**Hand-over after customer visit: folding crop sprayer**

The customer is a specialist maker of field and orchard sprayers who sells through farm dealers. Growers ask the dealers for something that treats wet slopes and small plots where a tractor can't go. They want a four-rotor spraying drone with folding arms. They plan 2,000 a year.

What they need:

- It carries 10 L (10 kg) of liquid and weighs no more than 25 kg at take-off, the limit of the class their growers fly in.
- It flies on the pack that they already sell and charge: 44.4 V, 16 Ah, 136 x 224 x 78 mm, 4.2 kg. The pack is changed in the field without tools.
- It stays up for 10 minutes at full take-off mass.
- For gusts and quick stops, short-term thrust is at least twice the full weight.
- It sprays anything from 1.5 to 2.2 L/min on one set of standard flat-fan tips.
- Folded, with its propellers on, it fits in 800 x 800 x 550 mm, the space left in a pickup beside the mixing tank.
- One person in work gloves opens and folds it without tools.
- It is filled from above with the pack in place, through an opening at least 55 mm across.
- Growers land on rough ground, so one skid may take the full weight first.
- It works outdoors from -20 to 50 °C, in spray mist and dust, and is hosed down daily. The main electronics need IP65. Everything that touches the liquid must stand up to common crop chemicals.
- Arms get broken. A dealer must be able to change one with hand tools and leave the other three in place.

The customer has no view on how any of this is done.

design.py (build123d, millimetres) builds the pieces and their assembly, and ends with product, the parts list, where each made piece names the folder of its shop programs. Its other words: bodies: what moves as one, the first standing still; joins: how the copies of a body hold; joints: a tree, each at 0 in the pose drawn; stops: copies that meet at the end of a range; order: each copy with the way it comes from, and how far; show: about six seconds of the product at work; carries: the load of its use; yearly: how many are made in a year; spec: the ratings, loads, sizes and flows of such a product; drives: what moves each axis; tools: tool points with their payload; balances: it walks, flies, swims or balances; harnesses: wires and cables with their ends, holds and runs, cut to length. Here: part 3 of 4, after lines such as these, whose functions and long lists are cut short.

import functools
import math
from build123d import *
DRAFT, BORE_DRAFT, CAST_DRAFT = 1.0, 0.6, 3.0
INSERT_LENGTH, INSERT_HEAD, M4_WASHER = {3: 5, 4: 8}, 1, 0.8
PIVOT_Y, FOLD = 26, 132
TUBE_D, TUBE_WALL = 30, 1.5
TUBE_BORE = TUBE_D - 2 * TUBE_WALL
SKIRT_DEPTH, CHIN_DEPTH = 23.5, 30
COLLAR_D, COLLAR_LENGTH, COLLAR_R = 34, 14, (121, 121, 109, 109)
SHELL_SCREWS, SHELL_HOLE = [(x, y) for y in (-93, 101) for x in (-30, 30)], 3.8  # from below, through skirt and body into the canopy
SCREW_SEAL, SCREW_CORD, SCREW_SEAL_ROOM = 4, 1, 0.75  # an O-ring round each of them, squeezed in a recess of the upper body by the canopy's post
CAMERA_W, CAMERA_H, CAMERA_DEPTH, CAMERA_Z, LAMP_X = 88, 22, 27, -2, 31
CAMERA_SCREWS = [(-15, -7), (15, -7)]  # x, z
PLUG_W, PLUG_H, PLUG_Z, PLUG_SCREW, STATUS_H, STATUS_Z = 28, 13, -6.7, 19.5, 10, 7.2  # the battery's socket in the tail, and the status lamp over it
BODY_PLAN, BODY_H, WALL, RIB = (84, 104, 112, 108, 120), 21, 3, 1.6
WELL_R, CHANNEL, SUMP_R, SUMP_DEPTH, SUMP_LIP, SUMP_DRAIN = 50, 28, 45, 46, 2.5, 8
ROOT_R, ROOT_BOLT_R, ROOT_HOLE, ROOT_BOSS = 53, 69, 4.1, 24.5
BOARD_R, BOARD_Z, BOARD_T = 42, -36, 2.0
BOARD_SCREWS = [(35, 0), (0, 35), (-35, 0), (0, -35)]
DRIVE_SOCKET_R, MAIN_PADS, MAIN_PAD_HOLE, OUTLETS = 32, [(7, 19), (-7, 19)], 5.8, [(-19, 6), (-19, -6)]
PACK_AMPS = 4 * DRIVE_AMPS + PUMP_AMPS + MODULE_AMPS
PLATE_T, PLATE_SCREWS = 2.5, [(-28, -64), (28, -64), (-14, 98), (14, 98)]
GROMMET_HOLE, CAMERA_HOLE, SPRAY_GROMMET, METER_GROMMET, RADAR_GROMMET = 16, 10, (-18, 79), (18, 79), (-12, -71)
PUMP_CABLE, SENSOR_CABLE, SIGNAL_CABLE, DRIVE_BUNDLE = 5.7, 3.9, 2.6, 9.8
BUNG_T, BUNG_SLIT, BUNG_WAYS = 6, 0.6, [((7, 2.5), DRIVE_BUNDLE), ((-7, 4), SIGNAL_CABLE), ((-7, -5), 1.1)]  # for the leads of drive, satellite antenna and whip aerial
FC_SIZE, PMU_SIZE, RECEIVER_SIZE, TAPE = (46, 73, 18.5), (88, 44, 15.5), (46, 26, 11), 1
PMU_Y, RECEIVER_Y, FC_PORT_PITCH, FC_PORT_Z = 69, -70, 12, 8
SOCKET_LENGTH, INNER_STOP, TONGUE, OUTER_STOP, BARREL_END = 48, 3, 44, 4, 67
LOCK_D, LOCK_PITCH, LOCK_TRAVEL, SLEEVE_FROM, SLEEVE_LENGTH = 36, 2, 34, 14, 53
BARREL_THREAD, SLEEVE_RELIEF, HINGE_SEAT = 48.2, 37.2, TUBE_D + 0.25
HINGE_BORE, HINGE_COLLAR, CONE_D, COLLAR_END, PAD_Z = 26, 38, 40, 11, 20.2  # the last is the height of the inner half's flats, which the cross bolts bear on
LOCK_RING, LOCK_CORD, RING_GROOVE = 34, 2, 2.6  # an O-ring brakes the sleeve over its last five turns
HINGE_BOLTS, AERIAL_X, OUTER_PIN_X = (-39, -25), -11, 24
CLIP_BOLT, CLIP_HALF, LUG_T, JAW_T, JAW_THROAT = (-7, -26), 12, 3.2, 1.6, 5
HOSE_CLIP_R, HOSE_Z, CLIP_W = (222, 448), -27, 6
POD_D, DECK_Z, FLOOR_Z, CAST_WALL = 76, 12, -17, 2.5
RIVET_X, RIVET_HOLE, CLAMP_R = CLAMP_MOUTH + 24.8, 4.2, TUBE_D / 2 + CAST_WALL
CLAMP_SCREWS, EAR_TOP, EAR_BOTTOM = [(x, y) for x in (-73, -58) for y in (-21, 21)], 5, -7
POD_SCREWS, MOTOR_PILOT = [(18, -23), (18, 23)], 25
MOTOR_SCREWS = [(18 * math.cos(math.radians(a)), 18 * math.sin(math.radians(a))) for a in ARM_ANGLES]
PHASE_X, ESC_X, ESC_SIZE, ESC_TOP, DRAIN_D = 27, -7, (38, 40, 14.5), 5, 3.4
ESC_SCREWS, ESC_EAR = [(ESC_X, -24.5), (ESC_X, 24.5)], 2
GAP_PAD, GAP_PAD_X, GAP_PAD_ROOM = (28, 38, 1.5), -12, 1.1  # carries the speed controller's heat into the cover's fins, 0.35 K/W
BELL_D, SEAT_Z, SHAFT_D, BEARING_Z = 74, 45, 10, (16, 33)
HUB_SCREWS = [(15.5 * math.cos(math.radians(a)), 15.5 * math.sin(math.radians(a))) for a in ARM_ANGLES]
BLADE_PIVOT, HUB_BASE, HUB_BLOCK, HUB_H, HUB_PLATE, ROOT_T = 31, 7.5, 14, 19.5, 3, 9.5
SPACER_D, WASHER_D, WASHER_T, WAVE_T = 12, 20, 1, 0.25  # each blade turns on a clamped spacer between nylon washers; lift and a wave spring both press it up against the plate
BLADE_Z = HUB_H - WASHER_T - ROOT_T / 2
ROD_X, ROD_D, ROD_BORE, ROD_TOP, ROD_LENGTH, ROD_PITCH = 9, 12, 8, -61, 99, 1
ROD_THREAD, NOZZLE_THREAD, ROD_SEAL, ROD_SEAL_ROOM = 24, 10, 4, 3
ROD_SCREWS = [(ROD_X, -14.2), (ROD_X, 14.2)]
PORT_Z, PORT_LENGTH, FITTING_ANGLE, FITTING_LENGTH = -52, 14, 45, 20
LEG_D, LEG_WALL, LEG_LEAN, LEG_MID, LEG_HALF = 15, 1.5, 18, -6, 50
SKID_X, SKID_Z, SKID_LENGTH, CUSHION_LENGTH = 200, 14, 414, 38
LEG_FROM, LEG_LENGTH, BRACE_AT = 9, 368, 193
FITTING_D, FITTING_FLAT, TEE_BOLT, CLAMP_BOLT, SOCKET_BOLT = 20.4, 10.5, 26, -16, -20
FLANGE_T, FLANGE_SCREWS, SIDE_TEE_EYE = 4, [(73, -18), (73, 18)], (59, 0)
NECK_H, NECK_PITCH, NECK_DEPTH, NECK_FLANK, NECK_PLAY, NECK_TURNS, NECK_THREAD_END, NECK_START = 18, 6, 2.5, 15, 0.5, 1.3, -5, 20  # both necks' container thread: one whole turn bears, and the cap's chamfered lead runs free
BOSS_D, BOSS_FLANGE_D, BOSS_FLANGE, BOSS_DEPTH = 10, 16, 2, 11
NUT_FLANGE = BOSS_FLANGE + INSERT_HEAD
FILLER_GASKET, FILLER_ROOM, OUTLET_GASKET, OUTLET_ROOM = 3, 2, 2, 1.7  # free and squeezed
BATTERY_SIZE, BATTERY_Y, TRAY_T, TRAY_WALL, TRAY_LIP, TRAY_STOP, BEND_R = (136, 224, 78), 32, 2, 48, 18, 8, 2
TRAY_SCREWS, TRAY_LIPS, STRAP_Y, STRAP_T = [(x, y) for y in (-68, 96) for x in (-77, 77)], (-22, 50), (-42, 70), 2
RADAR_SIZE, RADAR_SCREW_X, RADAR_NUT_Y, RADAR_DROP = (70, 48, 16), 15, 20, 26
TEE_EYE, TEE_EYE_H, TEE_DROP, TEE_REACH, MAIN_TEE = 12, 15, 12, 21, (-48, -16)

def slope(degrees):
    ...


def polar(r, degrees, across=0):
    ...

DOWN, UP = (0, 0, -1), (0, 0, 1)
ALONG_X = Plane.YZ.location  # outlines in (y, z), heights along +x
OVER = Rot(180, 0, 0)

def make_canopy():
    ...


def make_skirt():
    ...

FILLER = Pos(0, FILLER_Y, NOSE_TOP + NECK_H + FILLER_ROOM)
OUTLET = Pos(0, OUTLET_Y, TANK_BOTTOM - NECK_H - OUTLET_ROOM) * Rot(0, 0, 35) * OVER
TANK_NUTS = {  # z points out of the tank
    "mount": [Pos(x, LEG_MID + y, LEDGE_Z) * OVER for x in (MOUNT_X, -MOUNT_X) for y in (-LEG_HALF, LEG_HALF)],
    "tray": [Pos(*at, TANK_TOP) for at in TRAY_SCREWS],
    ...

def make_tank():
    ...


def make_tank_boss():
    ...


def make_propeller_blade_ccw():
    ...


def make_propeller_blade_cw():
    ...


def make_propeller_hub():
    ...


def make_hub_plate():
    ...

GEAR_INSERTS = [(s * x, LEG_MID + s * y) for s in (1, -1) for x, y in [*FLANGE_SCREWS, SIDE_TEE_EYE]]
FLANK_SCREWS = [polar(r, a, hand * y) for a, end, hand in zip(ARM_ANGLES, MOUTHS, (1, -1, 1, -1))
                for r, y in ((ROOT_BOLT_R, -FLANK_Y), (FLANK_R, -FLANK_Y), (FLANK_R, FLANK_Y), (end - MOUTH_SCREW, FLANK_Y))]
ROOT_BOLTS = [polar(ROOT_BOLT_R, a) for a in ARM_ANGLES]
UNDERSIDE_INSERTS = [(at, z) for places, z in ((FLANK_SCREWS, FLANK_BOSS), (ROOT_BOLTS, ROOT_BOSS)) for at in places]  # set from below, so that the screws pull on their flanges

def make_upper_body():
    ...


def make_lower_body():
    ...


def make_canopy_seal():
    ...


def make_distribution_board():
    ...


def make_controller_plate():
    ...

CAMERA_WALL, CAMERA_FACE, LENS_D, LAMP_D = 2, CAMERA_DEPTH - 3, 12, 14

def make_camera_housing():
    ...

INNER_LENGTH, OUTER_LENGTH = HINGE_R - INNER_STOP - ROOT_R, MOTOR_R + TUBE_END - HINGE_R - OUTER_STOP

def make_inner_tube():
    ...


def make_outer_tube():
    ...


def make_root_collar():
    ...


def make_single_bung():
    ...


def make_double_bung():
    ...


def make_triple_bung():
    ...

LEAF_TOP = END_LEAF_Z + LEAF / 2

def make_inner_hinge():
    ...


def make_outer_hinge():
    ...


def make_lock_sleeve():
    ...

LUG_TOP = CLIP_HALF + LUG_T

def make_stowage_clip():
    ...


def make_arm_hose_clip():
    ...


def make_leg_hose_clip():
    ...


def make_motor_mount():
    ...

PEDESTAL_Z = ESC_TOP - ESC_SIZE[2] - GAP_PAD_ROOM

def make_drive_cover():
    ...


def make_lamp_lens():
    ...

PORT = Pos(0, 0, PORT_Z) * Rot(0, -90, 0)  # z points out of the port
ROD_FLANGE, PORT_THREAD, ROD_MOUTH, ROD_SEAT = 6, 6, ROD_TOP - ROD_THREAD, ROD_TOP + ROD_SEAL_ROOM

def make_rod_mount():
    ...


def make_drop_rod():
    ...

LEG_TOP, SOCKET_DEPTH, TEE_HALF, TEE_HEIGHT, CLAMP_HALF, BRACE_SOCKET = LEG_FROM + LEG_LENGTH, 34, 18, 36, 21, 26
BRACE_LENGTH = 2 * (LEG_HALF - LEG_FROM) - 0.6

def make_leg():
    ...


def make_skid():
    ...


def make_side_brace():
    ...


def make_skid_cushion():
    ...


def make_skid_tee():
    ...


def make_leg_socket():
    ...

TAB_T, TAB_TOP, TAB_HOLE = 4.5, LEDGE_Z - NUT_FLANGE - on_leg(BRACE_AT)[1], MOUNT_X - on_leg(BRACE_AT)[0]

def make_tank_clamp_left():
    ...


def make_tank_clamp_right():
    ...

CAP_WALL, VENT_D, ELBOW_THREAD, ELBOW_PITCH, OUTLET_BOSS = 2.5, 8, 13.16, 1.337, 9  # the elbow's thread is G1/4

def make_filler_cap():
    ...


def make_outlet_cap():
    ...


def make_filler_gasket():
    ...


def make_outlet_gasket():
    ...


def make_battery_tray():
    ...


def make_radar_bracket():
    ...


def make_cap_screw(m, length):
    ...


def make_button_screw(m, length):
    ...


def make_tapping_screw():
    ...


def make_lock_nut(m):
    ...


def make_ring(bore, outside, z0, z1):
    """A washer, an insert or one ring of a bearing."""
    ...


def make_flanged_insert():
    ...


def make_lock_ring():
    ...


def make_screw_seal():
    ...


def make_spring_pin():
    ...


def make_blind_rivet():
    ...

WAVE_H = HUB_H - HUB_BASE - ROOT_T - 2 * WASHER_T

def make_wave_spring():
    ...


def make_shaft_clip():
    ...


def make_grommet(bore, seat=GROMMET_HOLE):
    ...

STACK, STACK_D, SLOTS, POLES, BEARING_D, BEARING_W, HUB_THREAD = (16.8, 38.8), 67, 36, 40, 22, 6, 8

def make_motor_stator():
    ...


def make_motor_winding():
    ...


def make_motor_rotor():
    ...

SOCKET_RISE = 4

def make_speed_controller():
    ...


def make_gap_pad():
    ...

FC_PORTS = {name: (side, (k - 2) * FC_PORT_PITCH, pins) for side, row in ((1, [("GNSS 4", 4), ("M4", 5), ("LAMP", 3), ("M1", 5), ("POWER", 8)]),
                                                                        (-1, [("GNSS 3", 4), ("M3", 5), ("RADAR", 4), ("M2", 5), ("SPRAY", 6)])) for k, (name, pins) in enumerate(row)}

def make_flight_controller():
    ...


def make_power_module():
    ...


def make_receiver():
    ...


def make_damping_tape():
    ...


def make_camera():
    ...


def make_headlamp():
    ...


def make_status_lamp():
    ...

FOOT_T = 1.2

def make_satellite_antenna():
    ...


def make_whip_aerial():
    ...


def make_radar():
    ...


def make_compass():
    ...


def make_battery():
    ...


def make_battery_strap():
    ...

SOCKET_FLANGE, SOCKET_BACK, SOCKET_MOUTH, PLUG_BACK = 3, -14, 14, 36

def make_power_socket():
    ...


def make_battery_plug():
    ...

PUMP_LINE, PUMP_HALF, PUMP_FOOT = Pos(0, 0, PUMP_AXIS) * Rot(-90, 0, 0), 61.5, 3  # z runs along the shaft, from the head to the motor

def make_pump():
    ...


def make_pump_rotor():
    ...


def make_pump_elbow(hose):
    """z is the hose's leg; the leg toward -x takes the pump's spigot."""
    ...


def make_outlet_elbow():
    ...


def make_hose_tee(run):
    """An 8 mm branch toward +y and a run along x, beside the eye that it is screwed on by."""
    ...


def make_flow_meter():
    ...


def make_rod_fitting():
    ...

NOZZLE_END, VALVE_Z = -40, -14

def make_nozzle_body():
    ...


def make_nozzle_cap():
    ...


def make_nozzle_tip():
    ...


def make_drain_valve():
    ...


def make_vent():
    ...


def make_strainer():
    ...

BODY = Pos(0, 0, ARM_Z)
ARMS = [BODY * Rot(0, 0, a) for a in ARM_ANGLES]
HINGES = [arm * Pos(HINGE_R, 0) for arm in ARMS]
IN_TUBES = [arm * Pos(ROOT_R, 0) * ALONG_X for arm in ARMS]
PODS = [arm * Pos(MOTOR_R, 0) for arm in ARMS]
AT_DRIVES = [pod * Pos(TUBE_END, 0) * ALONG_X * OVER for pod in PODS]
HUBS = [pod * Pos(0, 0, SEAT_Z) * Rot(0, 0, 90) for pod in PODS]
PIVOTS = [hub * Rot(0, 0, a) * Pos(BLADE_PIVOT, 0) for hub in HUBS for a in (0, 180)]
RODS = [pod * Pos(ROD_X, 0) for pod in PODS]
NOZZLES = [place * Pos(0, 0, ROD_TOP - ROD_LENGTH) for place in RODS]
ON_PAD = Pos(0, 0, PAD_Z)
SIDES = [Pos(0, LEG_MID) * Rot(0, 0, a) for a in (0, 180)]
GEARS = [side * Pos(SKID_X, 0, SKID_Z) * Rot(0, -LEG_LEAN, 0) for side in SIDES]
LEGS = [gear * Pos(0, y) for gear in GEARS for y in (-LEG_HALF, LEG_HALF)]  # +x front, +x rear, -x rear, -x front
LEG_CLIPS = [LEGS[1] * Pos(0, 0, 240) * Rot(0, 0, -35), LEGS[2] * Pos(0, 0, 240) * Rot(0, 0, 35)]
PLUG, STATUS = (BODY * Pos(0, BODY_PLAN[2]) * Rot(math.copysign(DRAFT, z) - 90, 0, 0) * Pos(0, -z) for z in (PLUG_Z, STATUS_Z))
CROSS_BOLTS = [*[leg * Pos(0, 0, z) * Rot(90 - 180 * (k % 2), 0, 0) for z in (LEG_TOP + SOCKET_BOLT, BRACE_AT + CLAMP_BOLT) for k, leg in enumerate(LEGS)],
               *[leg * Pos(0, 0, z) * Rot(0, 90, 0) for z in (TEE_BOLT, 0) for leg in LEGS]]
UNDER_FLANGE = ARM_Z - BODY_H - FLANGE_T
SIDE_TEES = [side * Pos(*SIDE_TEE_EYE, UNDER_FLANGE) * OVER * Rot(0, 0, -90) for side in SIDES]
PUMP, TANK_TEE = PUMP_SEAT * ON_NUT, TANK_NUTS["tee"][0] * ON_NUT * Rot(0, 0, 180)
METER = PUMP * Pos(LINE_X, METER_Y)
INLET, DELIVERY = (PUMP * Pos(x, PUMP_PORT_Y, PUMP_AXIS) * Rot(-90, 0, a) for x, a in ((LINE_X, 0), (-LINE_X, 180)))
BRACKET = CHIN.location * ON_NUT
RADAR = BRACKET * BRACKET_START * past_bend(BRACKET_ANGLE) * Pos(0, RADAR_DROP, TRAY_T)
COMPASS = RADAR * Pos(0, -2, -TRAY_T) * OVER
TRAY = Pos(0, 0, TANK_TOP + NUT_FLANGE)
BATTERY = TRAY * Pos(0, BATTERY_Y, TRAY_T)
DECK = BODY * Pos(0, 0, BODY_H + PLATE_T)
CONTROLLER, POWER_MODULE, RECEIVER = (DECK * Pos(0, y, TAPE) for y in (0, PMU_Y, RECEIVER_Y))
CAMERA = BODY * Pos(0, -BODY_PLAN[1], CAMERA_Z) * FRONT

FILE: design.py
# Screws and inserts, by what they hold; z points out of the work
M3_INSERTS = [*[BODY * Pos(*at, BOARD_Z) for at in BOARD_SCREWS], *[BODY * Pos(*at, BODY_H) for at in PLATE_SCREWS], *[BODY * Pos(*at, BODY_H) * OVER for at in SHELL_SCREWS]]
M4_INSERTS = [BODY * Pos(*at, -BODY_H) * OVER for at in GEAR_INSERTS]
TANK_BOSSES = [place for places in TANK_NUTS.values() for place in places]
FLANGED_INSERTS = [*[BODY * Pos(*at, -z) * OVER for at, z in UNDERSIDE_INSERTS], *[place * Pos(0, 0, BOSS_FLANGE) for place in TANK_BOSSES]]
WASHERS = [*[BODY * Pos(*at, z) for places, z in ((FLANK_SCREWS, WALL), (ROOT_BOLTS, BODY_H - 2)) for at in places], *[place * Pos(0, 0, NUT_FLANGE + TAB_T) for place in TANK_NUTS["mount"]]]
ON_WASHERS = [place * Pos(0, 0, M4_WASHER) for place in WASHERS]
DECK_SCREWS = [place * Pos(0, 0, (BOARD_T, PLATE_T)[k // 4]) for k, place in enumerate(M3_INSERTS[:8])]
BODY_SCREWS = [side * Pos(*at, UNDER_FLANGE) * OVER for side in SIDES for at in FLANGE_SCREWS]
TANK_SCREWS = [place * Pos(0, 0, NUT_FLANGE + t) for use, t in (("mount", TAB_T + M4_WASHER), ("tray", TRAY_T), ("pump", PUMP_FOOT), ("radar", TRAY_T)) for place in TANK_NUTS[use]]

if __name__ == "__main__":
    def copies(piece, places):
        return [place * piece for place in places]

    assembly = Compound(children=[
        BODY * make_lower_body(),  # Lower body-1
        BODY * make_upper_body(),  # Upper body-1
        BODY * make_canopy(),  # Canopy-1
        BODY * make_skirt(),  # Skirt-1
        BODY * Pos(0, 0, BODY_H) * make_canopy_seal(),  # Canopy seal-1
        *copies(make_screw_seal(), [BODY * Pos(*at, BODY_H - SCREW_SEAL_ROOM + SCREW_CORD / 2) for at in SHELL_SCREWS]),  # Screw seal
        BODY * Pos(0, 0, BOARD_Z) * make_distribution_board(),  # Distribution board-1
        BODY * Pos(0, 0, BODY_H) * make_controller_plate(),  # Controller plate-1
        *copies(make_damping_tape(), [DECK * Pos(0, y) for y in (-20, 20, PMU_Y, RECEIVER_Y)]),  # Damping tape
        CONTROLLER * make_flight_controller(),  # Flight controller-1
        POWER_MODULE * make_power_module(),  # Power module-1
        RECEIVER * make_receiver(),  # Receiver-1
        CAMERA * make_camera_housing(),  # Camera housing-1
        CAMERA * make_camera(),  # Camera-1
        *copies(make_headlamp(), [CAMERA * Pos(x, 0, CAMERA_FACE - CAMERA_WALL) for x in (-LAMP_X, LAMP_X)]),  # Headlamp
        *copies(make_tapping_screw(), [CAMERA * Pos(x, z - CAMERA_Z, 2.5) for x, z in CAMERA_SCREWS]),  # Camera screw
        STATUS * make_status_lamp(),  # Status lamp-1
        BODY * Pos(*SPRAY_GROMMET, -BODY_H) * make_grommet(PUMP_CABLE),  # Spray grommet-1
        *copies(make_grommet(SENSOR_CABLE), [BODY * Pos(*at, -BODY_H) for at in (METER_GROMMET, RADAR_GROMMET)]),  # Sensor grommet
        BODY * Pos(0, -BODY_PLAN[1]) * Rot(-90, 0, 0) * make_grommet(SIGNAL_CABLE, CAMERA_HOLE),  # Signal grommet-1
        BODY * Pos(0, 0, -SUMP_DEPTH) * make_drain_valve(),  # Drain valve-1
        PLUG * make_power_socket(),  # Power socket-1
        PLUG * make_battery_plug(),  # Battery plug-1
        *copies(make_tapping_screw(), [PLUG * Pos(x, 0, SOCKET_FLANGE) for x in (PLUG_SCREW, -PLUG_SCREW)]),  # Socket screw
        *copies(make_flanged_insert(), FLANGED_INSERTS),  # Flanged insert
        *copies(make_ring(4.3, 9, 0, M4_WASHER), WASHERS),  # Washer
        *copies(make_ring(3, 4, -INSERT_LENGTH[3], 0), M3_INSERTS),  # Insert M3
        *copies(make_ring(4, 5, -INSERT_LENGTH[4], 0), M4_INSERTS),  # Insert M4
        *copies(make_button_screw(3, 8), DECK_SCREWS),  # Board screw, thread lock
        *copies(make_cap_screw(3, 50), [BODY * Pos(*at, -SKIRT_DEPTH) * OVER for at in SHELL_SCREWS]),  # Shell screw, nylon patch
        *copies(make_cap_screw(4, 10), BODY_SCREWS),  # Body screw, thread lock
        *copies(make_cap_screw(4, 16), ON_WASHERS[:16]),  # Flank screw, thread lock
        *copies(make_cap_screw(4, 45), ON_WASHERS[16:20]),  # Root bolt, thread lock

        *copies(make_inner_tube(), [arm * Pos(ROOT_R, 0) for arm in ARMS]),  # Inner tube
        *copies(make_root_collar(), [arm * Pos(r, 0) * ALONG_X for arm, r in zip(ARMS, COLLAR_R)]),  # Root collar
        *copies(make_single_bung(), IN_TUBES[:2] + AT_DRIVES),  # Single bung
        IN_TUBES[2] * make_double_bung(),  # Double bung-1
        IN_TUBES[3] * make_triple_bung(),  # Triple bung-1
        *copies(make_inner_hinge(), HINGES),  # Inner hinge
        *copies(make_outer_hinge(), HINGES),  # Outer hinge
        *copies(make_lock_sleeve(), [hinge * Pos(SLEEVE_FROM, 0) * ALONG_X for hinge in HINGES]),  # Lock sleeve
        *copies(make_lock_ring(), [hinge * Pos(BARREL_THREAD - RING_GROOVE / 2, 0) * ALONG_X for hinge in HINGES]),  # Lock ring
        *copies(make_outer_tube(), [hinge * Pos(OUTER_STOP, 0) for hinge in HINGES]),  # Outer tube
        *copies(make_spring_pin(), [hinge * Pos(OUTER_PIN_X, TUBE_BORE / 2) * Rot(-90, 0, 0) for hinge in HINGES]),  # Tube pin
        *copies(make_cap_screw(5, 45), [hinge * Pos(0, PIVOT_Y, LEAF_TOP) for hinge in HINGES]),  # Pivot bolt
        *copies(make_lock_nut(5), [hinge * Pos(0, PIVOT_Y, -LEAF_TOP) * OVER for hinge in HINGES]),  # Pivot nut
        *copies(make_cap_screw(3, 45), [hinge * Pos(x, 0, PAD_Z) for hinge in HINGES[:2] for x in HINGE_BOLTS]),  # Hinge bolt
        *copies(make_cap_screw(3, 50), [hinge * Pos(x, 0, PAD_Z + FOOT_T) for hinge in HINGES[2:] for x in HINGE_BOLTS]),  # Antenna bolt
        *copies(make_lock_nut(3), [hinge * OVER * Pos(x, 0, PAD_Z + FOOT_T * (k > 2)) for k, hinge in enumerate(HINGES) for x in HINGE_BOLTS]),  # Hinge nut
        *copies(make_stowage_clip(), [hinge * Pos(*CLIP_BOLT) for hinge in HINGES]),  # Stowage clip
        *copies(make_cap_screw(3, 35), [hinge * Pos(*CLIP_BOLT, LUG_TOP) for hinge in HINGES]),  # Clip bolt
        *copies(make_lock_nut(3), [hinge * Pos(*CLIP_BOLT, -LUG_TOP) * OVER for hinge in HINGES]),  # Clip nut
        *copies(make_arm_hose_clip(), [arm * Pos(r, 0) * Rot(0, 90, 0) for arm in ARMS for r in HOSE_CLIP_R]),  # Arm hose clip
        *copies(make_satellite_antenna(), [hinge * ON_PAD for hinge in HINGES[2:]]),  # Satellite antenna
        HINGES[3] * OVER * ON_PAD * make_whip_aerial(),  # Whip aerial-1

        *copies(make_motor_mount(), PODS),  # Motor mount
        *copies(make_drive_cover(), PODS),  # Drive cover
        *copies(make_blind_rivet(), [pod * Pos(RIVET_X, 0, CLAMP_R) for pod in PODS]),  # Drive rivet
        *copies(make_lamp_lens(), PODS),  # Lamp lens
        *copies(make_speed_controller(), [pod * Pos(ESC_X, 0, ESC_TOP - ESC_SIZE[2]) for pod in PODS]),  # Speed controller
        *copies(make_button_screw(3, 8), [pod * Pos(*at, ESC_TOP - ESC_EAR) * OVER for pod in PODS for at in ESC_SCREWS]),  # Controller screw, thread lock
        *copies(make_gap_pad(), [pod * Pos(GAP_PAD_X, 0, PEDESTAL_Z) for pod in PODS]),  # Gap pad
        *copies(make_cap_screw(3, 12), [pod * Pos(*at, EAR_TOP) for pod in PODS for at in CLAMP_SCREWS]),  # Clamp screw, thread lock
        *copies(make_cap_screw(3, 25), [pod * Pos(*at, FLOOR_Z) * OVER for pod in PODS for at in POD_SCREWS]),  # Drive screw, thread lock
        *copies(make_button_screw(4, 10), [pod * Pos(*at, DECK_Z - CAST_WALL) * OVER for pod in PODS for at in MOTOR_SCREWS]),  # Motor screw, thread lock
        *copies(make_motor_stator(), PODS),  # Motor stator
        *copies(make_motor_winding(), PODS),  # Motor winding
        *copies(make_motor_rotor(), PODS),  # Motor rotor
        *copies(make_ring(13.9, BEARING_D, 0, BEARING_W), [pod * Pos(0, 0, z) for pod in PODS for z in BEARING_Z]),  # Bearing outer ring
        *copies(make_ring(SHAFT_D, 13.8, 0, BEARING_W), [pod * Pos(0, 0, z) for pod in PODS for z in BEARING_Z]),  # Bearing inner ring
        *copies(make_shaft_clip(), [pod * Pos(0, 0, BEARING_Z[0] - 1) for pod in PODS]),  # Shaft clip
        *copies(make_propeller_hub(), HUBS),  # Propeller hub
        *copies(make_hub_plate(), [hub * Pos(0, 0, HUB_H) for hub in HUBS]),  # Hub plate
        *copies(make_propeller_blade_ccw(), [PIVOTS[k] * Pos(0, 0, BLADE_Z) for k in (0, 1, 4, 5)]),  # Propeller blade CCW
        *copies(make_propeller_blade_cw(), [PIVOTS[k] * Pos(0, 0, BLADE_Z) for k in (2, 3, 6, 7)]),  # Propeller blade CW
        *copies(make_ring(5.1, SPACER_D, 0, HUB_H - HUB_BASE), [pivot * Pos(0, 0, HUB_BASE) for pivot in PIVOTS]),  # Blade spacer
        *copies(make_ring(SPACER_D + 0.4, WASHER_D, 0, WASHER_T), [pivot * Pos(0, 0, z) for pivot in PIVOTS for z in (HUB_BASE + WAVE_H, HUB_H - WASHER_T)]),  # Friction washer
        *copies(make_wave_spring(), [pivot * Pos(0, 0, HUB_BASE) for pivot in PIVOTS]),  # Wave spring
        *copies(make_button_screw(5, 22), [pivot * Pos(0, 0, HUB_H + HUB_PLATE) for pivot in PIVOTS]),  # Blade bolt, thread lock
        *copies(make_cap_screw(3, 30), [hub * Pos(*at, HUB_H + HUB_PLATE) for hub in HUBS for at in HUB_SCREWS]),  # Hub screw, thread lock

        *copies(make_rod_mount(), RODS),  # Rod mount
        *copies(make_button_screw(3, 12), [pod * Pos(x, y, FLOOR_Z - ROD_FLANGE + (abs(y) - 2) * slope(BORE_DRAFT)) * OVER for pod in PODS for x, y in ROD_SCREWS]),  # Rod screw, thread lock
        *copies(make_rod_fitting(), [place * PORT * Pos(0, 0, PORT_LENGTH) for place in RODS]),  # Rod fitting
        *copies(make_drop_rod(), NOZZLES),  # Drop rod
        *copies(make_ring(7, ROD_D - ROD_PITCH, -ROD_SEAL / 2, ROD_SEAL / 2), [place * Pos(0, 0, z) for place in NOZZLES for z in (ROD_LENGTH + ROD_SEAL_ROOM / 2, -ROD_SEAL_ROOM / 2)]),  # Rod seal
        *copies(make_nozzle_body(), NOZZLES),  # Nozzle body
        *copies(make_nozzle_tip(), [place * Pos(0, 0, NOZZLE_END) for place in NOZZLES]),  # Nozzle tip
        *copies(make_nozzle_cap(), [place * Pos(0, 0, NOZZLE_END) for place in NOZZLES]),  # Nozzle cap

        *copies(make_leg_socket(), [gear * Pos(0, 0, LEG_TOP) for gear in GEARS]),  # Leg socket
        *copies(make_leg(), [leg * Pos(0, 0, LEG_FROM) * Rot(0, -90, 0) for leg in LEGS]),  # Leg
        *copies(make_skid_tee(), LEGS),  # Skid tee
        *copies(make_skid(), [Pos(s * SKID_X, -SKID_LENGTH / 2, SKID_Z) * Rot(0, 90 - s * LEG_LEAN, 90) for s in (1, -1)]),  # Skid
        *copies(make_skid_cushion(), [Pos(x, s * SKID_LENGTH / 2, SKID_Z) * Rot(s * 90, 0, 0) for x in (SKID_X, -SKID_X) for s in (-1, 1)]),  # Skid cushion
        *copies(make_tank_clamp_left(), [leg * Pos(0, 0, BRACE_AT) for leg in LEGS[::2]]),  # Tank clamp left
        *copies(make_tank_clamp_right(), [leg * Pos(0, 0, BRACE_AT) for leg in LEGS[1::2]]),  # Tank clamp right
        *copies(make_side_brace(), [gear * Pos(0, -BRACE_LENGTH / 2, BRACE_AT) * Rot(0, 0, 90) for gear in GEARS]),  # Side brace
        *copies(make_leg_hose_clip(), LEG_CLIPS),  # Leg hose clip
        *copies(make_cap_screw(3, 30), [place * Pos(0, 0, FITTING_FLAT) for place in CROSS_BOLTS]),  # Cross bolt
        *copies(make_lock_nut(3), [place * OVER * Pos(0, 0, FITTING_FLAT) for place in CROSS_BOLTS]),  # Cross nut

        Pos() * make_tank(),  # Tank-1
        *copies(make_tank_boss(), TANK_BOSSES),  # Tank boss
        *copies(make_button_screw(4, 12), TANK_SCREWS),  # Tank screw, thread lock
        FILLER * make_filler_cap(),  # Filler cap-1
        FILLER * Pos(0, 0, -FILLER_GASKET) * make_filler_gasket(),  # Filler gasket-1
        FILLER * Pos(0, 0, CAP_WALL + 1) * make_vent(),  # Vent-1
        OUTLET * make_outlet_cap(),  # Outlet cap-1
        OUTLET * Pos(0, 0, -OUTLET_GASKET) * make_outlet_gasket(),  # Outlet gasket-1
        OUTLET * OVER * make_strainer(),  # Strainer-1
        OUTLET * Pos(0, 0, OUTLET_BOSS) * make_outlet_elbow(),  # Outlet elbow-1
        METER * make_flow_meter(),  # Flow meter-1
        PUMP * make_pump(),  # Pump-1
        PUMP * make_pump_rotor(),  # Pump shaft-1
        INLET * make_pump_elbow(12),  # Suction elbow-1
        DELIVERY * make_pump_elbow(8),  # Delivery elbow-1
        TANK_TEE * make_hose_tee(8),  # Main tee-1

        *copies(make_hose_tee(6), SIDE_TEES),  # Side tee
        *copies(make_cap_screw(4, 25), [place * Pos(0, 0, TEE_EYE_H) for place in [*SIDE_TEES, TANK_TEE]]),  # Tee screw, thread lock
        BRACKET * make_radar_bracket(),  # Radar bracket-1
        RADAR * make_radar(),  # Radar-1
        COMPASS * make_compass(),  # Compass-1
        *copies(make_button_screw(3, 8), [RADAR * Pos(x, 0, -TRAY_T) * OVER for x in (RADAR_SCREW_X, -RADAR_SCREW_X)]),  # Radar screw, nylon patch
        TRAY * make_battery_tray(),  # Battery tray-1
        BATTERY * make_battery(),  # Battery-1
        *copies(make_battery_strap(), [TRAY * Pos(0, y, TRAY_T) for y in STRAP_Y]),  # Battery strap
    ])


# ---------------------------------------------------------------- the product
def spot(place, x=0, y=0, z=0):
    return [round(v, 3) for v in (place * Pos(x, y, z)).position]


def way(place, x=0, y=0, z=1):
    return [round(v, 5) for v in ((place * Pos(x, y, z)).position - place.position).normalized()]


def names(piece, first, last):
    return [f"{piece}-{k}" for k in range(first, last + 1)]


def share(piece, n, each):
    """The copies of a piece that belong to arm n."""
    return names(piece, (n - 1) * each + 1, n * each)


def thread(male, d, pitch, start, end):
    return {"male": male, "d": d, "pitch": pitch, "from": list(start), "to": list(end)}


def made(name, material, finish, **more):
    return {name: {"folder": name.lower().replace(" ", "_"), "material": material, "finish": finish, **more}}


def unit(what, finish, material, grams, **more):
    return {"bought": what, "finish": finish, "material": material, "grams": grams, **more}


NYLON, ALLOY, STRONG_ALLOY, SHEET, CASTING = "PA6-GF30", "aluminium 6061-T6", "aluminium 7075-T6", "aluminium 5052-H32", "aluminium A380"
BLACK, BLUE, SATIN, ANODISED, RUBBER = "#2b2b2d plastic", "#1650b8 plastic", "#303032 paint", "#303032 anodised aluminium", "black rubber"
MOTOR = "brushless outrunner motor 6722, 36 slots, 40 poles, 150 rpm/V, 35 milliohm, 44.4 V 1,200 W, sensorless"
PUMP_UNIT = "diaphragm pump with sensorless brushless motor and controller, 44.4 V 60 W, 5 L/min, 3.5 bar, IP67"
NOZZLE = "flat-fan spray nozzle 110-015 with drip valve and quick cap"
CAMERA_UNIT = "FPV camera with two LED lamps, 5 V 3 W"
CONNECTOR = "QS9 anti-spark connector pair with sealed panel flange, 150 A"
LOCKED, PATCHED = ", thread lock", ", nylon patch"  # the patch where liquid lock would crack ASA
FASTENERS = {"Camera screw": "TAPPING 2.9x9.5", "Board screw" + LOCKED: "ISO7380 M3x8", "Shell screw" + PATCHED: "ISO4762 M3x50", "Radar screw" + PATCHED: "ISO7380 M3x8", "Rod screw" + LOCKED: "ISO7380 M3x12",
             "Motor screw" + LOCKED: "ISO7380 M4x10", "Blade bolt" + LOCKED: "ISO7380 M5x22", "Clamp screw" + LOCKED: "ISO4762 M3x12", "Socket screw": "TAPPING 2.9x9.5",
             "Drive screw" + LOCKED: "ISO4762 M3x25", "Hub screw" + LOCKED: "ISO4762 M3x30", "Cross bolt": "ISO4762 M3x30", "Clip bolt": "ISO4762 M3x35",
             "Hinge bolt": "ISO4762 M3x45", "Body screw" + LOCKED: "ISO4762 M4x10", "Tank screw" + LOCKED: "ISO7380 M4x12", "Tee screw" + LOCKED: "ISO4762 M4x25", "Root bolt" + LOCKED: "ISO4762 M4x45",
             "Pivot bolt": "ISO4762 M5x45", "Hinge nut": "ISO10511 M3", "Clip nut": "ISO10511 M3", "Cross nut": "ISO10511 M3",
             "Flank screw" + LOCKED: "ISO4762 M4x16", "Antenna bolt": "ISO4762 M3x50", "Controller screw" + LOCKED: "ISO7380 M3x8", "Washer": "ISO7089 M4", "Pivot nut": "ISO7040 M5"}
PIECES = {
    **made("Lower body", NYLON, BLACK), **made("Upper body", NYLON, BLACK), **made("Canopy", "ASA", BLUE), **made("Skirt", "ASA", BLUE),
    **made("Canopy seal", "foam", RUBBER), **made("Distribution board", "FR4", "black plastic"), **made("Controller plate", SHEET, ANODISED),
    **made("Camera housing", "ASA", "#48484a plastic"), **made("Inner tube", ALLOY, ANODISED), **made("Root collar", "rubber EPDM", RUBBER),
    **made("Single bung", "rubber EPDM", RUBBER), **made("Double bung", "rubber EPDM", RUBBER), **made("Triple bung", "rubber EPDM", RUBBER), **made("Inner hinge", ALLOY, ANODISED),
    **made("Outer hinge", ALLOY, ANODISED, threads=[thread(True, LOCK_D, LOCK_PITCH, (BARREL_THREAD, 0, 0), (BARREL_END, 0, 0))]),
    **made("Lock sleeve", NYLON, BLACK, threads=[thread(False, LOCK_D, LOCK_PITCH, (0, 0, SLEEVE_RELIEF), (0, 0, SLEEVE_LENGTH))]),
    **made("Stowage clip", "PA6", BLACK, flexible=True), **made("Arm hose clip", "TPU", BLACK), **made("Leg hose clip", "TPU", BLACK),
    **made("Motor mount", CASTING, SATIN), **made("Drive cover", CASTING, SATIN), **made("Lamp lens", "PC", "#e4e4e4 plastic"),
    **made("Propeller hub", ALLOY, ANODISED), **made("Hub plate", SHEET, "aluminium"),
    **made("Propeller blade CCW", NYLON, "#444446 plastic"), **made("Propeller blade CW", NYLON, "#444446 plastic"),
    **made("Rod mount", NYLON, BLACK, threads=[thread(False, ROD_D, ROD_PITCH, (0, 0, ROD_MOUTH), (0, 0, ROD_TOP)),
                                               thread(False, PORT_THREAD, 1, spot(PORT, z=PORT_LENGTH), spot(PORT, z=PORT_LENGTH - 7))]),
    **made("Drop rod", ALLOY, ANODISED, threads=[thread(True, ROD_D, ROD_PITCH, (0, 0, a), (0, 0, b)) for a, b in ((0, NOZZLE_THREAD), (ROD_LENGTH, ROD_LENGTH - ROD_THREAD))]),
    **made("Leg socket", NYLON, BLACK), **made("Leg", STRONG_ALLOY, ANODISED), **made("Skid", STRONG_ALLOY, ANODISED), **made("Side brace", ALLOY, ANODISED),
    **made("Skid tee", NYLON, BLACK), **made("Skid cushion", "rubber EPDM", RUBBER), **made("Tank clamp left", NYLON, BLACK), **made("Tank clamp right", NYLON, BLACK),
    **made("Battery tray", SHEET, ANODISED), **made("Radar bracket", SHEET, ANODISED),
    **made("Tank", "HDPE", "#e6e6e4 plastic"), **made("Tank boss", "HDPE", "#e6e6e4 plastic"), **made("Filler cap", "PP", BLACK),
    **made("Outlet cap", "PP", BLACK, threads=[thread(False, ELBOW_THREAD, ELBOW_PITCH, (0, 0, OUTLET_BOSS), (0, 0, 0))]),
    **made("Filler gasket", "foam", RUBBER), **made("Outlet gasket", "rubber EPDM", RUBBER),
    "Motor stator": unit(MOTOR, "dark grey paint", "steel", 270, threads=[thread(False, 4, 0.7, (*at, DECK_Z), (*at, 21)) for at in MOTOR_SCREWS]),
    "Motor winding": unit(MOTOR, "copper", "copper", 125),
    "Motor rotor": unit(MOTOR, "#222224 paint", "steel", 195, threads=[thread(False, 3, 0.5, (*at, SEAT_Z), (*at, SEAT_Z - HUB_THREAD)) for at in HUB_SCREWS]),
    "Bearing outer ring": {"bought": "BEARING 6900"}, "Bearing inner ring": {"bought": "BEARING 6900"}, "Shaft clip": {"bought": "DIN6799 8"},
    "Speed controller": unit("field-oriented ESC with position LEDs, potted in an aluminium case, 18 to 63 V, 40 A, 100 A peak", "black paint", "aluminium", 55),
    "Gap pad": unit("self-adhesive thermal gap pad 28 x 38 x 1.5, 3 W/mK", "grey rubber", "silicone", 4.5),
    "Outer tube": unit(f"roll-wrapped carbon-fibre tube {TUBE_D} x {TUBE_BORE:.0f} x {OUTER_LENGTH}", "#303032 plastic", "carbon fibre", 73),
    "Lock ring": {"bought": f"ORING {LOCK_RING}x{LOCK_CORD}"}, "Screw seal": {"bought": f"ORING {SCREW_SEAL}x{SCREW_CORD}"},
    "Flight controller": unit("agricultural flight controller with IMU, barometer and watchdog, 5 V 3 W", "black paint", "aluminium", 65),
    "Power module": unit("power module, 18 to 63 V in, 5 V 4 A out", "black paint", "aluminium", 80),
    "Receiver": unit("2.4 GHz control and video receiver, 5 V 1.5 W", "black plastic", "ABS", 18),
    "Damping tape": unit("double-sided acrylic foam tape pad 40 x 22 x 1", "grey plastic", "foam", 0.7),
    "Camera": unit(CAMERA_UNIT, "black plastic", "ABS", 22), "Headlamp": unit(CAMERA_UNIT, "#f2efe0 plastic", "PC", 1),
    "Status lamp": unit("status LED module, 5 V 0.5 W", "#d8d8d8 plastic", "PC", 6),
    "Satellite antenna": unit("helical GNSS antenna with RTK receiver, CAN, 5 V 0.5 W", "black plastic", "ASA", 24),
    "Compass": unit("potted three-axis compass, CAN, 5 V 0.1 W, IP67", BLACK, "ASA", 6),
    "Whip aerial": unit("2.4 GHz whip aerial with foot", BLACK, "ASA", 8),
    "Radar": unit("24 GHz obstacle radar, CAN, 5 V 2 W, IP67", BLACK, "ASA", 75, threads=[thread(False, 3, 0.5, (x, 0, 0), (x, 0, 8)) for x in (RADAR_SCREW_X, -RADAR_SCREW_X)]),
    "Battery": unit("12S lithium polymer battery pack 44.4 V 16 Ah in a hard case, with protection and thermistor", "#666a78 plastic", "ABS", 4200),
    "Battery strap": unit("hook-and-loop webbing strap 20 x 2 x 600", "black fabric", "fabric", 14, flexible=True),
    "Power socket": unit(CONNECTOR, "black plastic", "PA6", 28), "Battery plug": unit(CONNECTOR, "black plastic", "PA6", 28),
    **{name + " grommet": unit(f"split rubber grommet {d} x {GROMMET_HOLE} x {WALL}", RUBBER, "rubber EPDM", 1) for name, d in (("Spray", PUMP_CABLE), ("Sensor", SENSOR_CABLE))},
    "Signal grommet": unit(f"rubber grommet {SIGNAL_CABLE} x {CAMERA_HOLE} x {WALL}", RUBBER, "rubber EPDM", 1),
    "Drain valve": unit("snap-in umbrella drain valve 8", RUBBER, "silicone", 0.4),
    "Pump": unit(PUMP_UNIT, "black plastic", "PA6", 298), "Pump shaft": unit(PUMP_UNIT, "steel", "steel", 90),
    "Flow meter": unit("Hall flow meter 0.3 to 6 L/min, 5 V, push-in 12", "black plastic", "acetal (POM)", 35),
    "Outlet elbow": unit("push-in elbow 12 x G1/4 with seal", "black plastic", "acetal (POM)", 18, threads=[thread(True, ELBOW_THREAD, ELBOW_PITCH, (0, 0, 0), (0, 0, -8))]),
    "Suction elbow": unit("push-in elbow 12", "black plastic", "acetal (POM)", 14), "Delivery elbow": unit("push-in elbow 8", "black plastic", "acetal (POM)", 8),
    "Main tee": unit("push-in tee 8", "black plastic", "acetal (POM)", 12), "Side tee": unit("push-in reducing tee 6-8-6", "black plastic", "acetal (POM)", 10),
    "Rod fitting": unit("push-in 45 degree elbow 6 x M6 with seal", BLACK, "acetal (POM)", 4, threads=[thread(True, PORT_THREAD, 1, (0, 0, 0), (0, 0, -6))]),
    "Nozzle body": unit(NOZZLE, BLACK, "acetal (POM)", 20, threads=[thread(False, ROD_D, ROD_PITCH, (0, 0, NOZZLE_THREAD), (0, 0, -1.5))]),
    "Nozzle cap": unit(NOZZLE, "#14b070 plastic", "acetal (POM)", 3), "Nozzle tip": unit(NOZZLE, "#14b070 plastic", "acetal (POM)", 1),
    "Vent": unit("snap-in breather vent valve 8", BLACK, "PP", 1), "Strainer": unit("thimble strainer 50 mesh", "grey plastic", "PP", 2),
    "Drive rivet": unit("sealed blind rivet 4 x 8", "black paint", "aluminium", 0.5),
    "Flanged insert": unit("knurled heat-set insert M4 x 8 with flange", "stainless steel", "stainless steel 303", 0.8, threads=[thread(False, 4, 0.7, (0, 0, INSERT_HEAD), (0, 0, -INSERT_LENGTH[4]))]),
    "Insert M3": {"bought": "INSERT M3x5"}, "Insert M4": {"bought": "INSERT M4x8"}, "Friction washer": unit("nylon washer 12.4 x 20 x 1", "#e6e6e4 plastic", "PA6", 0.22),
    "Wave spring": unit("wave spring washer 12.4 x 20 x 0.25, 0.9 high when free, 55 N at 0.5", "stainless steel", "stainless spring steel 301", 0.4),
    "Blade spacer": unit("plain round spacer 5.1 x 12 x 12", "stainless steel", "stainless steel 303", 8.8),
    "Tube pin": unit("slotted spring pin 3 x 5 to ISO 8752", "stainless steel", "stainless spring steel 301", 0.2),
    "Rod seal": unit("flat sealing washer 7 x 11 x 4", RUBBER, "rubber EPDM", 0.3),
    **{name: {"bought": size, "finish": "stainless steel", "material": "stainless steel 304"} for name, size in FASTENERS.items()},
}

NUMBERS = (1, 2, 3, 4)
SPIN = {1: 1, 2: -1, 3: 1, 4: -1}  # anticlockwise from above is positive
UNLOCKED = 360 * LOCK_TRAVEL // LOCK_PITCH
FLOOR_GROMMETS = ["Spray grommet-1", "Sensor grommet-1", "Sensor grommet-2"]
BUNGS = ["Single bung-1", "Single bung-2", "Double bung-1", "Triple bung-1"]


def blades(n):
    return share("Propeller blade CCW" if SPIN[n] > 0 else "Propeller blade CW", (n + 1) // 2, 2)


def stowed_blades(n):
    return {f"blade {n}a": 90, f"blade {n}b": -90}


def put(what, towards=None, travel=60, **more):
    step = {"put": [what] if isinstance(what, str) else what, **more}
    return {**step, "from": list(towards), "travel": travel} if towards else step


def one_by_one(piece, places, first, last, travel=30):
    return [put(f"{piece}-{k}", way(places[k - 1]), travel) for k in range(first, last + 1)]


def cross_bolted(first, last):
    return [step for k in range(first, last + 1) for step in (put(f"Cross bolt-{k}", way(CROSS_BOLTS[k - 1]), 35), put(f"Cross nut-{k}", way(CROSS_BOLTS[k - 1], z=-1), 13))]


def tank_screwed(first, last):
    return one_by_one("Tank screw" + LOCKED, TANK_SCREWS, first, last)


bodies, joints, stops, drives = {"frame": ["Lower body-1"], "pump shaft": ["Pump shaft-1"]}, [], [], []
joins = [*[[c, "Lower body-1", "press"] for c in names("Insert M3", 1, 4) + names("Insert M4", 1, 6) + names("Flanged insert", 1, 20)], *[[c, "Upper body-1", "press"] for c in names("Insert M3", 5, 8) + names("Screw seal", 1, 4)],
         *[[c, "Canopy-1", "press"] for c in names("Insert M3", 9, 12)],
         *[[c, "Lower body-1", "snap"] for c in [*FLOOR_GROMMETS, "Signal grommet-1", "Drain valve-1"]], ["Signal grommet-1", "Upper body-1", "snap"], ["Upper body-1", "Lower body-1", "glue"],
         *[join for k in range(1, len(TANK_BOSSES) + 1) for join in ([f"Tank boss-{k}", "Tank-1", "weld"], [f"Flanged insert-{20 + k}", f"Tank boss-{k}", "press"])],
         *[[f"Damping tape-{k + 1}", c, "glue"] for k, box in enumerate(["Flight controller-1", "Flight controller-1", "Power module-1", "Receiver-1"]) for c in (box, "Controller plate-1")],
         ["Canopy seal-1", "Upper body-1", "glue"], ["Camera-1", "Camera housing-1", "glue"], ["Status lamp-1", "Upper body-1", "glue"], ["Compass-1", "Radar bracket-1", "glue"],
         ["Vent-1", "Filler cap-1", "snap"], ["Strainer-1", "Outlet cap-1", "weld"], ["Suction elbow-1", "Pump-1", "press"], ["Delivery elbow-1", "Pump-1", "press"],
         *[[f"Skid cushion-{n}", f"Skid-{(n + 1) // 2}", "press"] for n in NUMBERS], ["Leg hose clip-1", "Leg-2", "press"], ["Leg hose clip-2", "Leg-3", "press"],
         *[[strap, "Battery-1", "tie"] for strap in names("Battery strap", 1, 2)]]
arm_steps, propeller_steps = [], []
for n, hinge, pod in zip(NUMBERS, HINGES, PODS):
    out, back = way(hinge, 1, 0, 0), way(hinge, -1, 0, 0)
    inner_clip, outer_clip = share("Arm hose clip", n, 2)
    outer_rings, inner_rings, washers = share("Bearing outer ring", n, 2), share("Bearing inner ring", n, 2), share("Friction washer", n, 4)
    spacers, waves, (upper_seal, lower_seal) = share("Blade spacer", n, 2), share("Wave spring", n, 2), share("Rod seal", n, 2)
    drive_bung, hinge_bolts = f"Single bung-{n + 2}", share("Antenna bolt", n - 2, 2) if n > 2 else share("Hinge bolt", n, 2)
    nozzle = [f"Nozzle {part}-{n}" for part in ("body", "tip", "cap")]
    screws = {use: share(use + LOCKED, n, each) for use, each in (("Clamp screw", 4), ("Drive screw", 2), ("Motor screw", 4), ("Controller screw", 2), ("Rod screw", 2), ("Blade bolt", 2), ("Hub screw", 4))}
    bodies[f"arm {n}"] = [*[f"{p}-{n}" for p in ("Outer hinge", "Pivot bolt", "Pivot nut", "Lock ring", "Outer tube", "Tube pin", "Motor mount", "Drive cover", "Drive rivet", "Lamp lens", "Speed controller", "Gap pad", "Motor stator", "Motor winding", "Rod mount", "Rod fitting", "Drop rod")],
                          outer_clip, drive_bung, upper_seal, lower_seal, *outer_rings, *nozzle, *screws["Clamp screw"], *screws["Drive screw"], *screws["Motor screw"], *screws["Controller screw"], *screws["Rod screw"]]
    bodies[f"sleeve {n}"] = [f"Lock sleeve-{n}"]
    bodies[f"rotor {n}"] = [*[f"{p}-{n}" for p in ("Motor rotor", "Shaft clip", "Propeller hub", "Hub plate")], *inner_rings, *spacers, *washers, *waves, *screws["Blade bolt"], *screws["Hub screw"]]
    joints += [{"name": f"fold {n}", "type": "hinge", "on": "frame", "moves": f"arm {n}", "at": spot(hinge, 0, PIVOT_Y), "axis": UP, "range": [0, FOLD],
                "after": {f"lock {n}": UNLOCKED, **stowed_blades(n)}, "holds_by": [f"Lock sleeve-{n}", f"Inner hinge-{n}"]},
               {"name": f"lock {n}", "type": "screw", "on": f"arm {n}", "moves": f"sleeve {n}", "at": spot(hinge, SLEEVE_FROM), "axis": out, "pitch": LOCK_PITCH, "range": [0, UNLOCKED], "comes_out": True},
               {"name": f"rotor {n}", "type": "hinge", "on": f"arm {n}", "moves": f"rotor {n}", "at": spot(pod, z=BEARING_Z[1]), "axis": UP}]
    stops += [{"joint": f"fold {n}", "at": 0, "between": [f"Outer hinge-{n}", f"Inner hinge-{n}"]},
              {"joint": f"fold {n}", "at": FOLD, "between": [f"Drive cover-{n}", f"Stowage clip-{n % 4 + 1}"]},  # the jaws also spring over the peg and keep it
              {"joint": f"lock {n}", "at": 0, "between": [f"Lock sleeve-{n}", f"Outer hinge-{n}"]}]
    for side, blade, pivot, washer in zip("ab", blades(n), PIVOTS[2 * n - 2:], washers[1::2]):
        bodies[f"blade {n}{side}"] = [blade]
        joints.append({"name": f"blade {n}{side}", "type": "hinge", "on": f"rotor {n}", "moves": f"blade {n}{side}", "at": spot(pivot, z=BLADE_Z), "axis": UP, "range": [-90, 90], "holds_by": [washer, blade]})
        stops += [{"joint": f"blade {n}{side}", "at": end, "between": [blade, f"Propeller hub-{n}"]} for end in (-90, 90)]
    # A rotor lifts 6.3 kg at 3,400 rpm with 1.9 N m, 8.3 kg at its rating, and 15.9 kg at 5,400 rpm with 4.7 N m: 74 A against 36 V of back-EMF, which leaves 8.4 V for pack, leads and winding
    drives.append({"joint": f"rotor {n}", "by": [f"Motor stator-{n}", f"Motor rotor-{n}"], "rated": 2.5, "peak": 5.35, "speed": 5400 * 6, "brake": False})
    joins += [*[[f"{half} tube-{n}", f"{half} hinge-{n}", "glue"] for half in ("Inner", "Outer")], *[[f"Tube pin-{n}", f"Outer {piece}-{n}", "press"] for piece in ("hinge", "tube")],
              [f"Root collar-{n}", f"Inner tube-{n}", "press"], [BUNGS[n - 1], f"Inner tube-{n}", "press"], [drive_bung, f"Outer tube-{n}", "press"],
              [inner_clip, f"Inner tube-{n}", "press"], [outer_clip, f"Outer tube-{n}", "press"], *[[f"Drive rivet-{n}", f"{piece}-{n}", "crimp"] for piece in ("Motor mount", "Outer tube")],
              *[[f"{piece}-{n}", f"Drive cover-{n}", "glue"] for piece in ("Lamp lens", "Gap pad")],
              *[[c, f"Motor stator-{n}", "press"] for c in outer_rings], *[[c, f"Motor rotor-{n}", "press"] for c in inner_rings], [f"Shaft clip-{n}", f"Motor rotor-{n}", "snap"]]
    arm_steps += [
        {"group": f"drive {n}", "steps": [  # the first five steps are the motor maker's
            put([f"Motor stator-{n}", f"Motor winding-{n}"]), put([outer_rings[1], inner_rings[1]], UP),
            put(f"Motor rotor-{n}", UP),  # a hollow anvil backs the upper bearing's inner ring through the empty lower seat
            put([outer_rings[0], inner_rings[0]], DOWN),  # pressed on both rings at once, with the stator held by its foot and the rotor backed at the propeller's seat
            put(f"Shaft clip-{n}", back), put(f"Motor mount-{n}", DOWN), put(screws["Motor screw"], DOWN), put(f"Speed controller-{n}", DOWN), put(screws["Controller screw"], DOWN)]},
        {"group": f"drive cover {n}", "steps": [put(f"Drive cover-{n}"), put(f"Lamp lens-{n}", UP), put(f"Gap pad-{n}", UP)]},
        {"group": f"nozzle {n}", "steps": [put(nozzle), put(lower_seal, UP)]},
        {"group": f"outer arm {n}", "steps": [
            put(f"Outer hinge-{n}"), put(f"Outer tube-{n}", out), put(f"Tube pin-{n}", way(hinge, 0, 1, 0)), put(f"Lock ring-{n}", out, 330), put(f"Lock sleeve-{n}", out, 360), put(outer_clip, out, 240),
            put(drive_bung, out), put(f"@drive {n}", UP), put(f"@drive cover {n}", DOWN), put(screws["Clamp screw"], UP), put(screws["Drive screw"], DOWN), put(f"Drive rivet-{n}", UP),
            put(f"Rod mount-{n}", DOWN), put(screws["Rod screw"], DOWN, 80), put(f"Rod fitting-{n}", way(pod * PORT), 12), put(upper_seal, DOWN), put(f"Drop rod-{n}", DOWN), put(f"@nozzle {n}", DOWN)]},
        {"group": f"whole arm {n}", "steps": [
            put(f"Inner hinge-{n}"), put(f"Inner tube-{n}", back), *[put(f"Satellite antenna-{n - 2}", UP)] * (n > 2), *[put("Whip aerial-1", DOWN)] * (n > 3),
            put(hinge_bolts, UP), put(share("Hinge nut", n, 2), DOWN), put(f"Stowage clip-{n}", way(hinge, 0, -1, 0)), put(f"Clip bolt-{n}", UP), put(f"Clip nut-{n}", DOWN),
            put(inner_clip, back, 190), put(f"Root collar-{n}", back, 100), put(f"@outer arm {n}", out), put(f"Pivot bolt-{n}", UP), put(f"Pivot nut-{n}", DOWN), put(BUNGS[n - 1], back, 20)]},
        put(f"@whole arm {n}", UP, 100)]
    propeller_steps += [
        {"group": f"propeller {n}", "steps": [put(f"Propeller hub-{n}"), put(spacers, UP), put(waves, UP), put(washers[::2], UP), put(blades(n), UP), put(washers[1::2], UP),
                                             put(f"Hub plate-{n}", UP), put(screws["Blade bolt"], UP)]},
        put(f"@propeller {n}", UP), put(screws["Hub screw"], UP)]
joints.append({"name": "pump", "type": "hinge", "on": "frame", "moves": "pump shaft", "at": spot(PUMP * PUMP_LINE), "axis": way(PUMP * PUMP_LINE)})
drives.append({"joint": "pump", "by": ["Pump-1", "Pump shaft-1"], "rated": 0.15, "peak": 0.3, "speed": 3000 * 6, "brake": False})

bodies["filler cap"] = ["Filler cap-1", "Filler gasket-1", "Vent-1"]
joints.append({"name": "filler", "type": "screw", "on": "frame", "moves": "filler cap", "at": spot(FILLER, z=-NECK_H / 2), "axis": UP, "pitch": NECK_PITCH, "range": [0, 1080],
               "comes_out": True, "holds_by": ["Filler gasket-1", "Tank-1"]})
stops.append({"joint": "filler", "at": 0, "between": ["Filler gasket-1", "Tank-1"]})

FORE, AFT = (0, -1, 0), (0, 1, 0)
DOWN_LEG = [way(gear, z=-1) for gear in GEARS]
order = [
    put("Lower body-1"), put(names("Insert M3", 1, 4), UP), put(names("Insert M4", 1, 6) + names("Flanged insert", 1, 20), DOWN), put("Drain valve-1", DOWN),
    put("Power socket-1", way(PLUG, 0, -1, 0)), put("Distribution board-1", UP), put(names("Board screw" + LOCKED, 1, 4), UP), put(names("Socket screw", 1, 2), way(PLUG)),
    put("Skirt-1", DOWN), put(names("Leg socket", 1, 2), DOWN), put(names("Body screw" + LOCKED, 1, 4), DOWN),
    put(names("Leg", 1, 2), DOWN_LEG[0]), put(names("Leg", 3, 4), DOWN_LEG[1]), *cross_bolted(1, 4), put(names("Side tee", 1, 2), DOWN), put(names("Tee screw" + LOCKED, 1, 2), DOWN),
    put("Leg hose clip-1", DOWN_LEG[0], 250), put("Leg hose clip-2", DOWN_LEG[1], 250), put(FLOOR_GROMMETS, DOWN, 12), *arm_steps,
    {"group": "upper body", "steps": [put("Upper body-1"), put(names("Insert M3", 5, 8), UP)]},
    put("@upper body", UP), put(names("Washer", 1, 20), UP), put(names("Root bolt" + LOCKED, 1, 4), UP), put(names("Flank screw" + LOCKED, 1, 16), UP), put("Canopy seal-1", UP), put(names("Screw seal", 1, 4), UP),
    {"group": "camera", "steps": [put("Camera housing-1"), put(["Camera-1", "Headlamp-1", "Headlamp-2"], AFT)]},
    put("Signal grommet-1", FORE), put("@camera", FORE), put(names("Camera screw", 1, 2), FORE), put("Status lamp-1", AFT),
    put("Controller plate-1", UP), put(names("Board screw" + LOCKED, 5, 8), UP), put(names("Damping tape", 1, 4), UP), put(["Flight controller-1", "Power module-1", "Receiver-1"], UP),
    {"group": "canopy", "steps": [put("Canopy-1"), put(names("Insert M3", 9, 12), DOWN)]}, put("@canopy", UP, 80), put(names("Shell screw" + PATCHED, 1, 4), DOWN),
    {"group": "outlet", "steps": [put("Outlet cap-1"), put("Strainer-1", UP), put("Outlet gasket-1", UP), put("Outlet elbow-1", DOWN)]},
    {"group": "radar", "steps": [put("Radar bracket-1"), put("Radar-1", FORE), put(names("Radar screw" + PATCHED, 1, 2), AFT), put("Compass-1", AFT)]},
    {"group": "tank", "steps": [
        put("Tank-1"), *one_by_one("Tank boss", TANK_BOSSES, 1, len(TANK_BOSSES)), *one_by_one("Flanged insert", FLANGED_INSERTS, 21, len(FLANGED_INSERTS)),
        put("@outlet", DOWN, 40, lead=NECK_PITCH, at=spot(OUTLET)), put("Battery tray-1", UP), put(["Pump-1", "Pump shaft-1"], way(PUMP)),
        put("Flow meter-1", way(PUMP)), put("@radar", way(BRACKET)), *tank_screwed(5, 15), put("Suction elbow-1", (1, 0, 0)), put("Delivery elbow-1", (-1, 0, 0)),
        put("Main tee-1", DOWN), put(f"Tee screw{LOCKED}-3", DOWN)]},
    put("@tank", DOWN, 330),
    *[step for k in (1, 2) for step in (
        {"group": f"brace {k}", "steps": [put(f"Side brace-{k}"), put(f"Tank clamp left-{k}", way(GEARS[k - 1], 0, -1, 0)), put(f"Tank clamp right-{k}", way(GEARS[k - 1], 0, 1, 0))]},
        put(f"@brace {k}", DOWN_LEG[k - 1], 220))],
    *cross_bolted(5, 8), put(names("Washer", 21, 24), DOWN, 30), *tank_screwed(1, 4),
    *[step for k, (front, rear) in ((1, (1, 2)), (2, (4, 3))) for step in (
        {"group": f"skid {k}", "steps": [put(f"Skid-{k}"), put(f"Skid tee-{front}", FORE, 200), put(f"Skid tee-{rear}", AFT, 200), *cross_bolted(11 + 2 * k, 12 + 2 * k),
                                         put(f"Skid cushion-{2 * k - 1}", FORE), put(f"Skid cushion-{2 * k}", AFT)]},
        put(f"@skid {k}", DOWN_LEG[k - 1]))],
    *cross_bolted(9, 12),
    {"group": "filler cap", "steps": [put("Filler cap-1"), put("Filler gasket-1", DOWN), put("Vent-1", UP)]}, put("@filler cap", UP, 24, lead=NECK_PITCH, at=spot(FILLER)),
    put("Battery-1", path=[[0, 0, TRAY_STOP + 0.5], [0, 320, 0]]), put(names("Battery strap", 1, 2), in_place="wound"), *propeller_steps, put("Battery plug-1", way(PLUG), 20),
]

# ---------------------------------------------------------------- wiring and hoses
# VBAT, 44.4 V from the battery: 78 A hovering, 110 A at the drives' rating and 300 A for seconds, through the 150 A anti-spark pair and 16 mm2 silicone leads to J1. Pulling that plug is the only hard stop.
#   J2 to J5, XT60: the four 40 A speed controllers, 19 A each, AWG12 in the tubes; three AWG10 phases, 25 A, go on to each motor, which has no brake or encoder.
#   J6, XT30 behind a 3 A fuse: the pump, 1.4 A. J7, XT30 behind a 2 A fuse: the power module, 0.3 A.
# +5V, 2.2 A of the power module's 4 A, to the flight controller's POWER. Its ports: M1 to M4 (pulse and CAN to the speed controllers), SPRAY (pump pulse and flow meter),
#   RADAR (CAN, on to the compass), GNSS 3 and GNSS 4 (CAN), LAMP, and LINK to the receiver, which feeds the camera, has the whip aerial and brings the command to stop.
# Only round jackets pass the body's floor, and the tank's units part from them at M8 plugs. In the bungs a drive's leads are blocked with adhesive-lined shrink tube.
MAIN_MM2 = 16
MAIN_WIRE, MAIN_CONTACT = f"{MAIN_MM2} mm2 silicone ", {"amps": 150, "mm2": MAIN_MM2}


def end(on, by, place, at, out, row=None, **more):
    return {"on": on, "by": by, "at": spot(place, *at), "out": way(place, *out), **({"row": way(place, *row)} if row else {}), **more}


def board_end(ref, **more):
    return {"board": "Distribution board-1", "ref": ref, **more}


def port(name, **more):
    side, y, pins = FC_PORTS[name]
    return end("Flight controller-1", f"JST GH {pins}", CONTROLLER, (side * FC_SIZE[0] / 2, y, FC_PORT_Z), (side, 0, 0), (0, side, 0), after="Flight controller-1", keyed="labelled", **more)


def led(place, *points):
    return [spot(place, *p) for p in points]


def up_to(name):
    """From the well up past the controller's plate to a port."""
    side, y, _ = FC_PORTS[name]
    return led(BODY, (side * 38, y, 17), (side * 37, y, 28))


def in_bung(place, k, z=BUNG_T / 2, **more):
    """A hold on the axis of one of a bung's ways."""
    return {"at": spot(place, *BUNG_WAYS[k][0], z), "along": way(place), **more}


def at_root(n, k):
    return in_bung(IN_TUBES[n - 1], k, by=BUNGS[n - 1], after=BUNGS[n - 1])


def in_grommet(copy, at):
    return {"by": copy, "at": spot(BODY, *at, WALL / 2 - BODY_H), "along": UP, "after": copy}


def leg_tie(leg, side, s, d):
    return {"tie": f"Leg-{leg}", "at": spot(LEGS[leg - 1], *polar((LEG_D + d) / 2 + 0.2, side * 60), s), "along": way(LEGS[leg - 1]), "after": "Cross nut-12"}


def past_clamp(leg, side):
    return led(LEGS[leg - 1], *[(*polar(16, side * 60), BRACE_AT + z) for z in (-CLAMP_HALF, CLAMP_HALF)])


def round_plug(on, place, **more):
    return end(on, "M8 4", place, (0, 0, SOCKET_RISE), UP, keyed="labelled", **more)


def cores(*nets, amps):
    colours = {"+5V": "red", "GND": "black", "CANH": "yellow", "CANL": "green"}
    return [[net, str(k + 1), str(k + 1), colours.get(net, ("white", "grey")[k % 2]), amps if net in ("+5V", "GND") else 0.02] for k, net in enumerate(nets)]


def signal_cable(a, b, *nets, amps=0.1):
    return {"kind": f"{len(nets)}x0.08 cable", "d": SIGNAL_CABLE, "from": a, "to": b, "cores": cores(*nets, amps=amps)}


def sensor_cable(a, b, *nets, amps):
    return {**signal_cable(a, b, *nets, amps=amps), "kind": "4x0.14 cable", "d": SENSOR_CABLE}


def hose(name, d, a, b, run, **holds):
    return {"name": name, "ends": {"a": a, "b": b}, "holds": holds, "runs": [["a", *run, "b"]], "cables": [{"kind": f"white PU hose {d}x{d * 2 // 3}", "colour": "white", "d": d, "from": "a", "to": "b"}]}


def tee_end(copy, place, side=0):
    """A tee's branch, or one end of its run."""
    return end(copy, "fitting", place, (side * TEE_REACH, TEE_EYE + TEE_REACH * (not side), TEE_DROP), (side, not side, 0))


def clip_hold(copy, place, reach):
    return {"by": copy, "at": spot(place, reach), "along": way(place)}


LEFT, RIGHT = (-1, 0, 0), (1, 0, 0)
ESC_Z = ESC_TOP - ESC_SIZE[2] / 2
harnesses = [
    {"name": "Main leads", "after": "Distribution board-1",
     "ends": {"board": board_end("J1"), **{pole: end("Power socket-1", "solder", PLUG, (x, 0, SOCKET_BACK), DOWN, **MAIN_CONTACT) for pole, (x, _) in zip(("plus", "minus"), MAIN_PADS)}},
     "runs": [["board", 97, *led(BODY, (x, 28, -13), (x, 56, PLUG_Z)), pole] for pole, (x, _) in zip(("plus", "minus"), MAIN_PADS)],
     "wires": [["VBAT", "board.1", "plus.1", MAIN_WIRE + "red", PACK_AMPS], ["GND", "board.2", "minus.1", MAIN_WIRE + "black", PACK_AMPS]]},
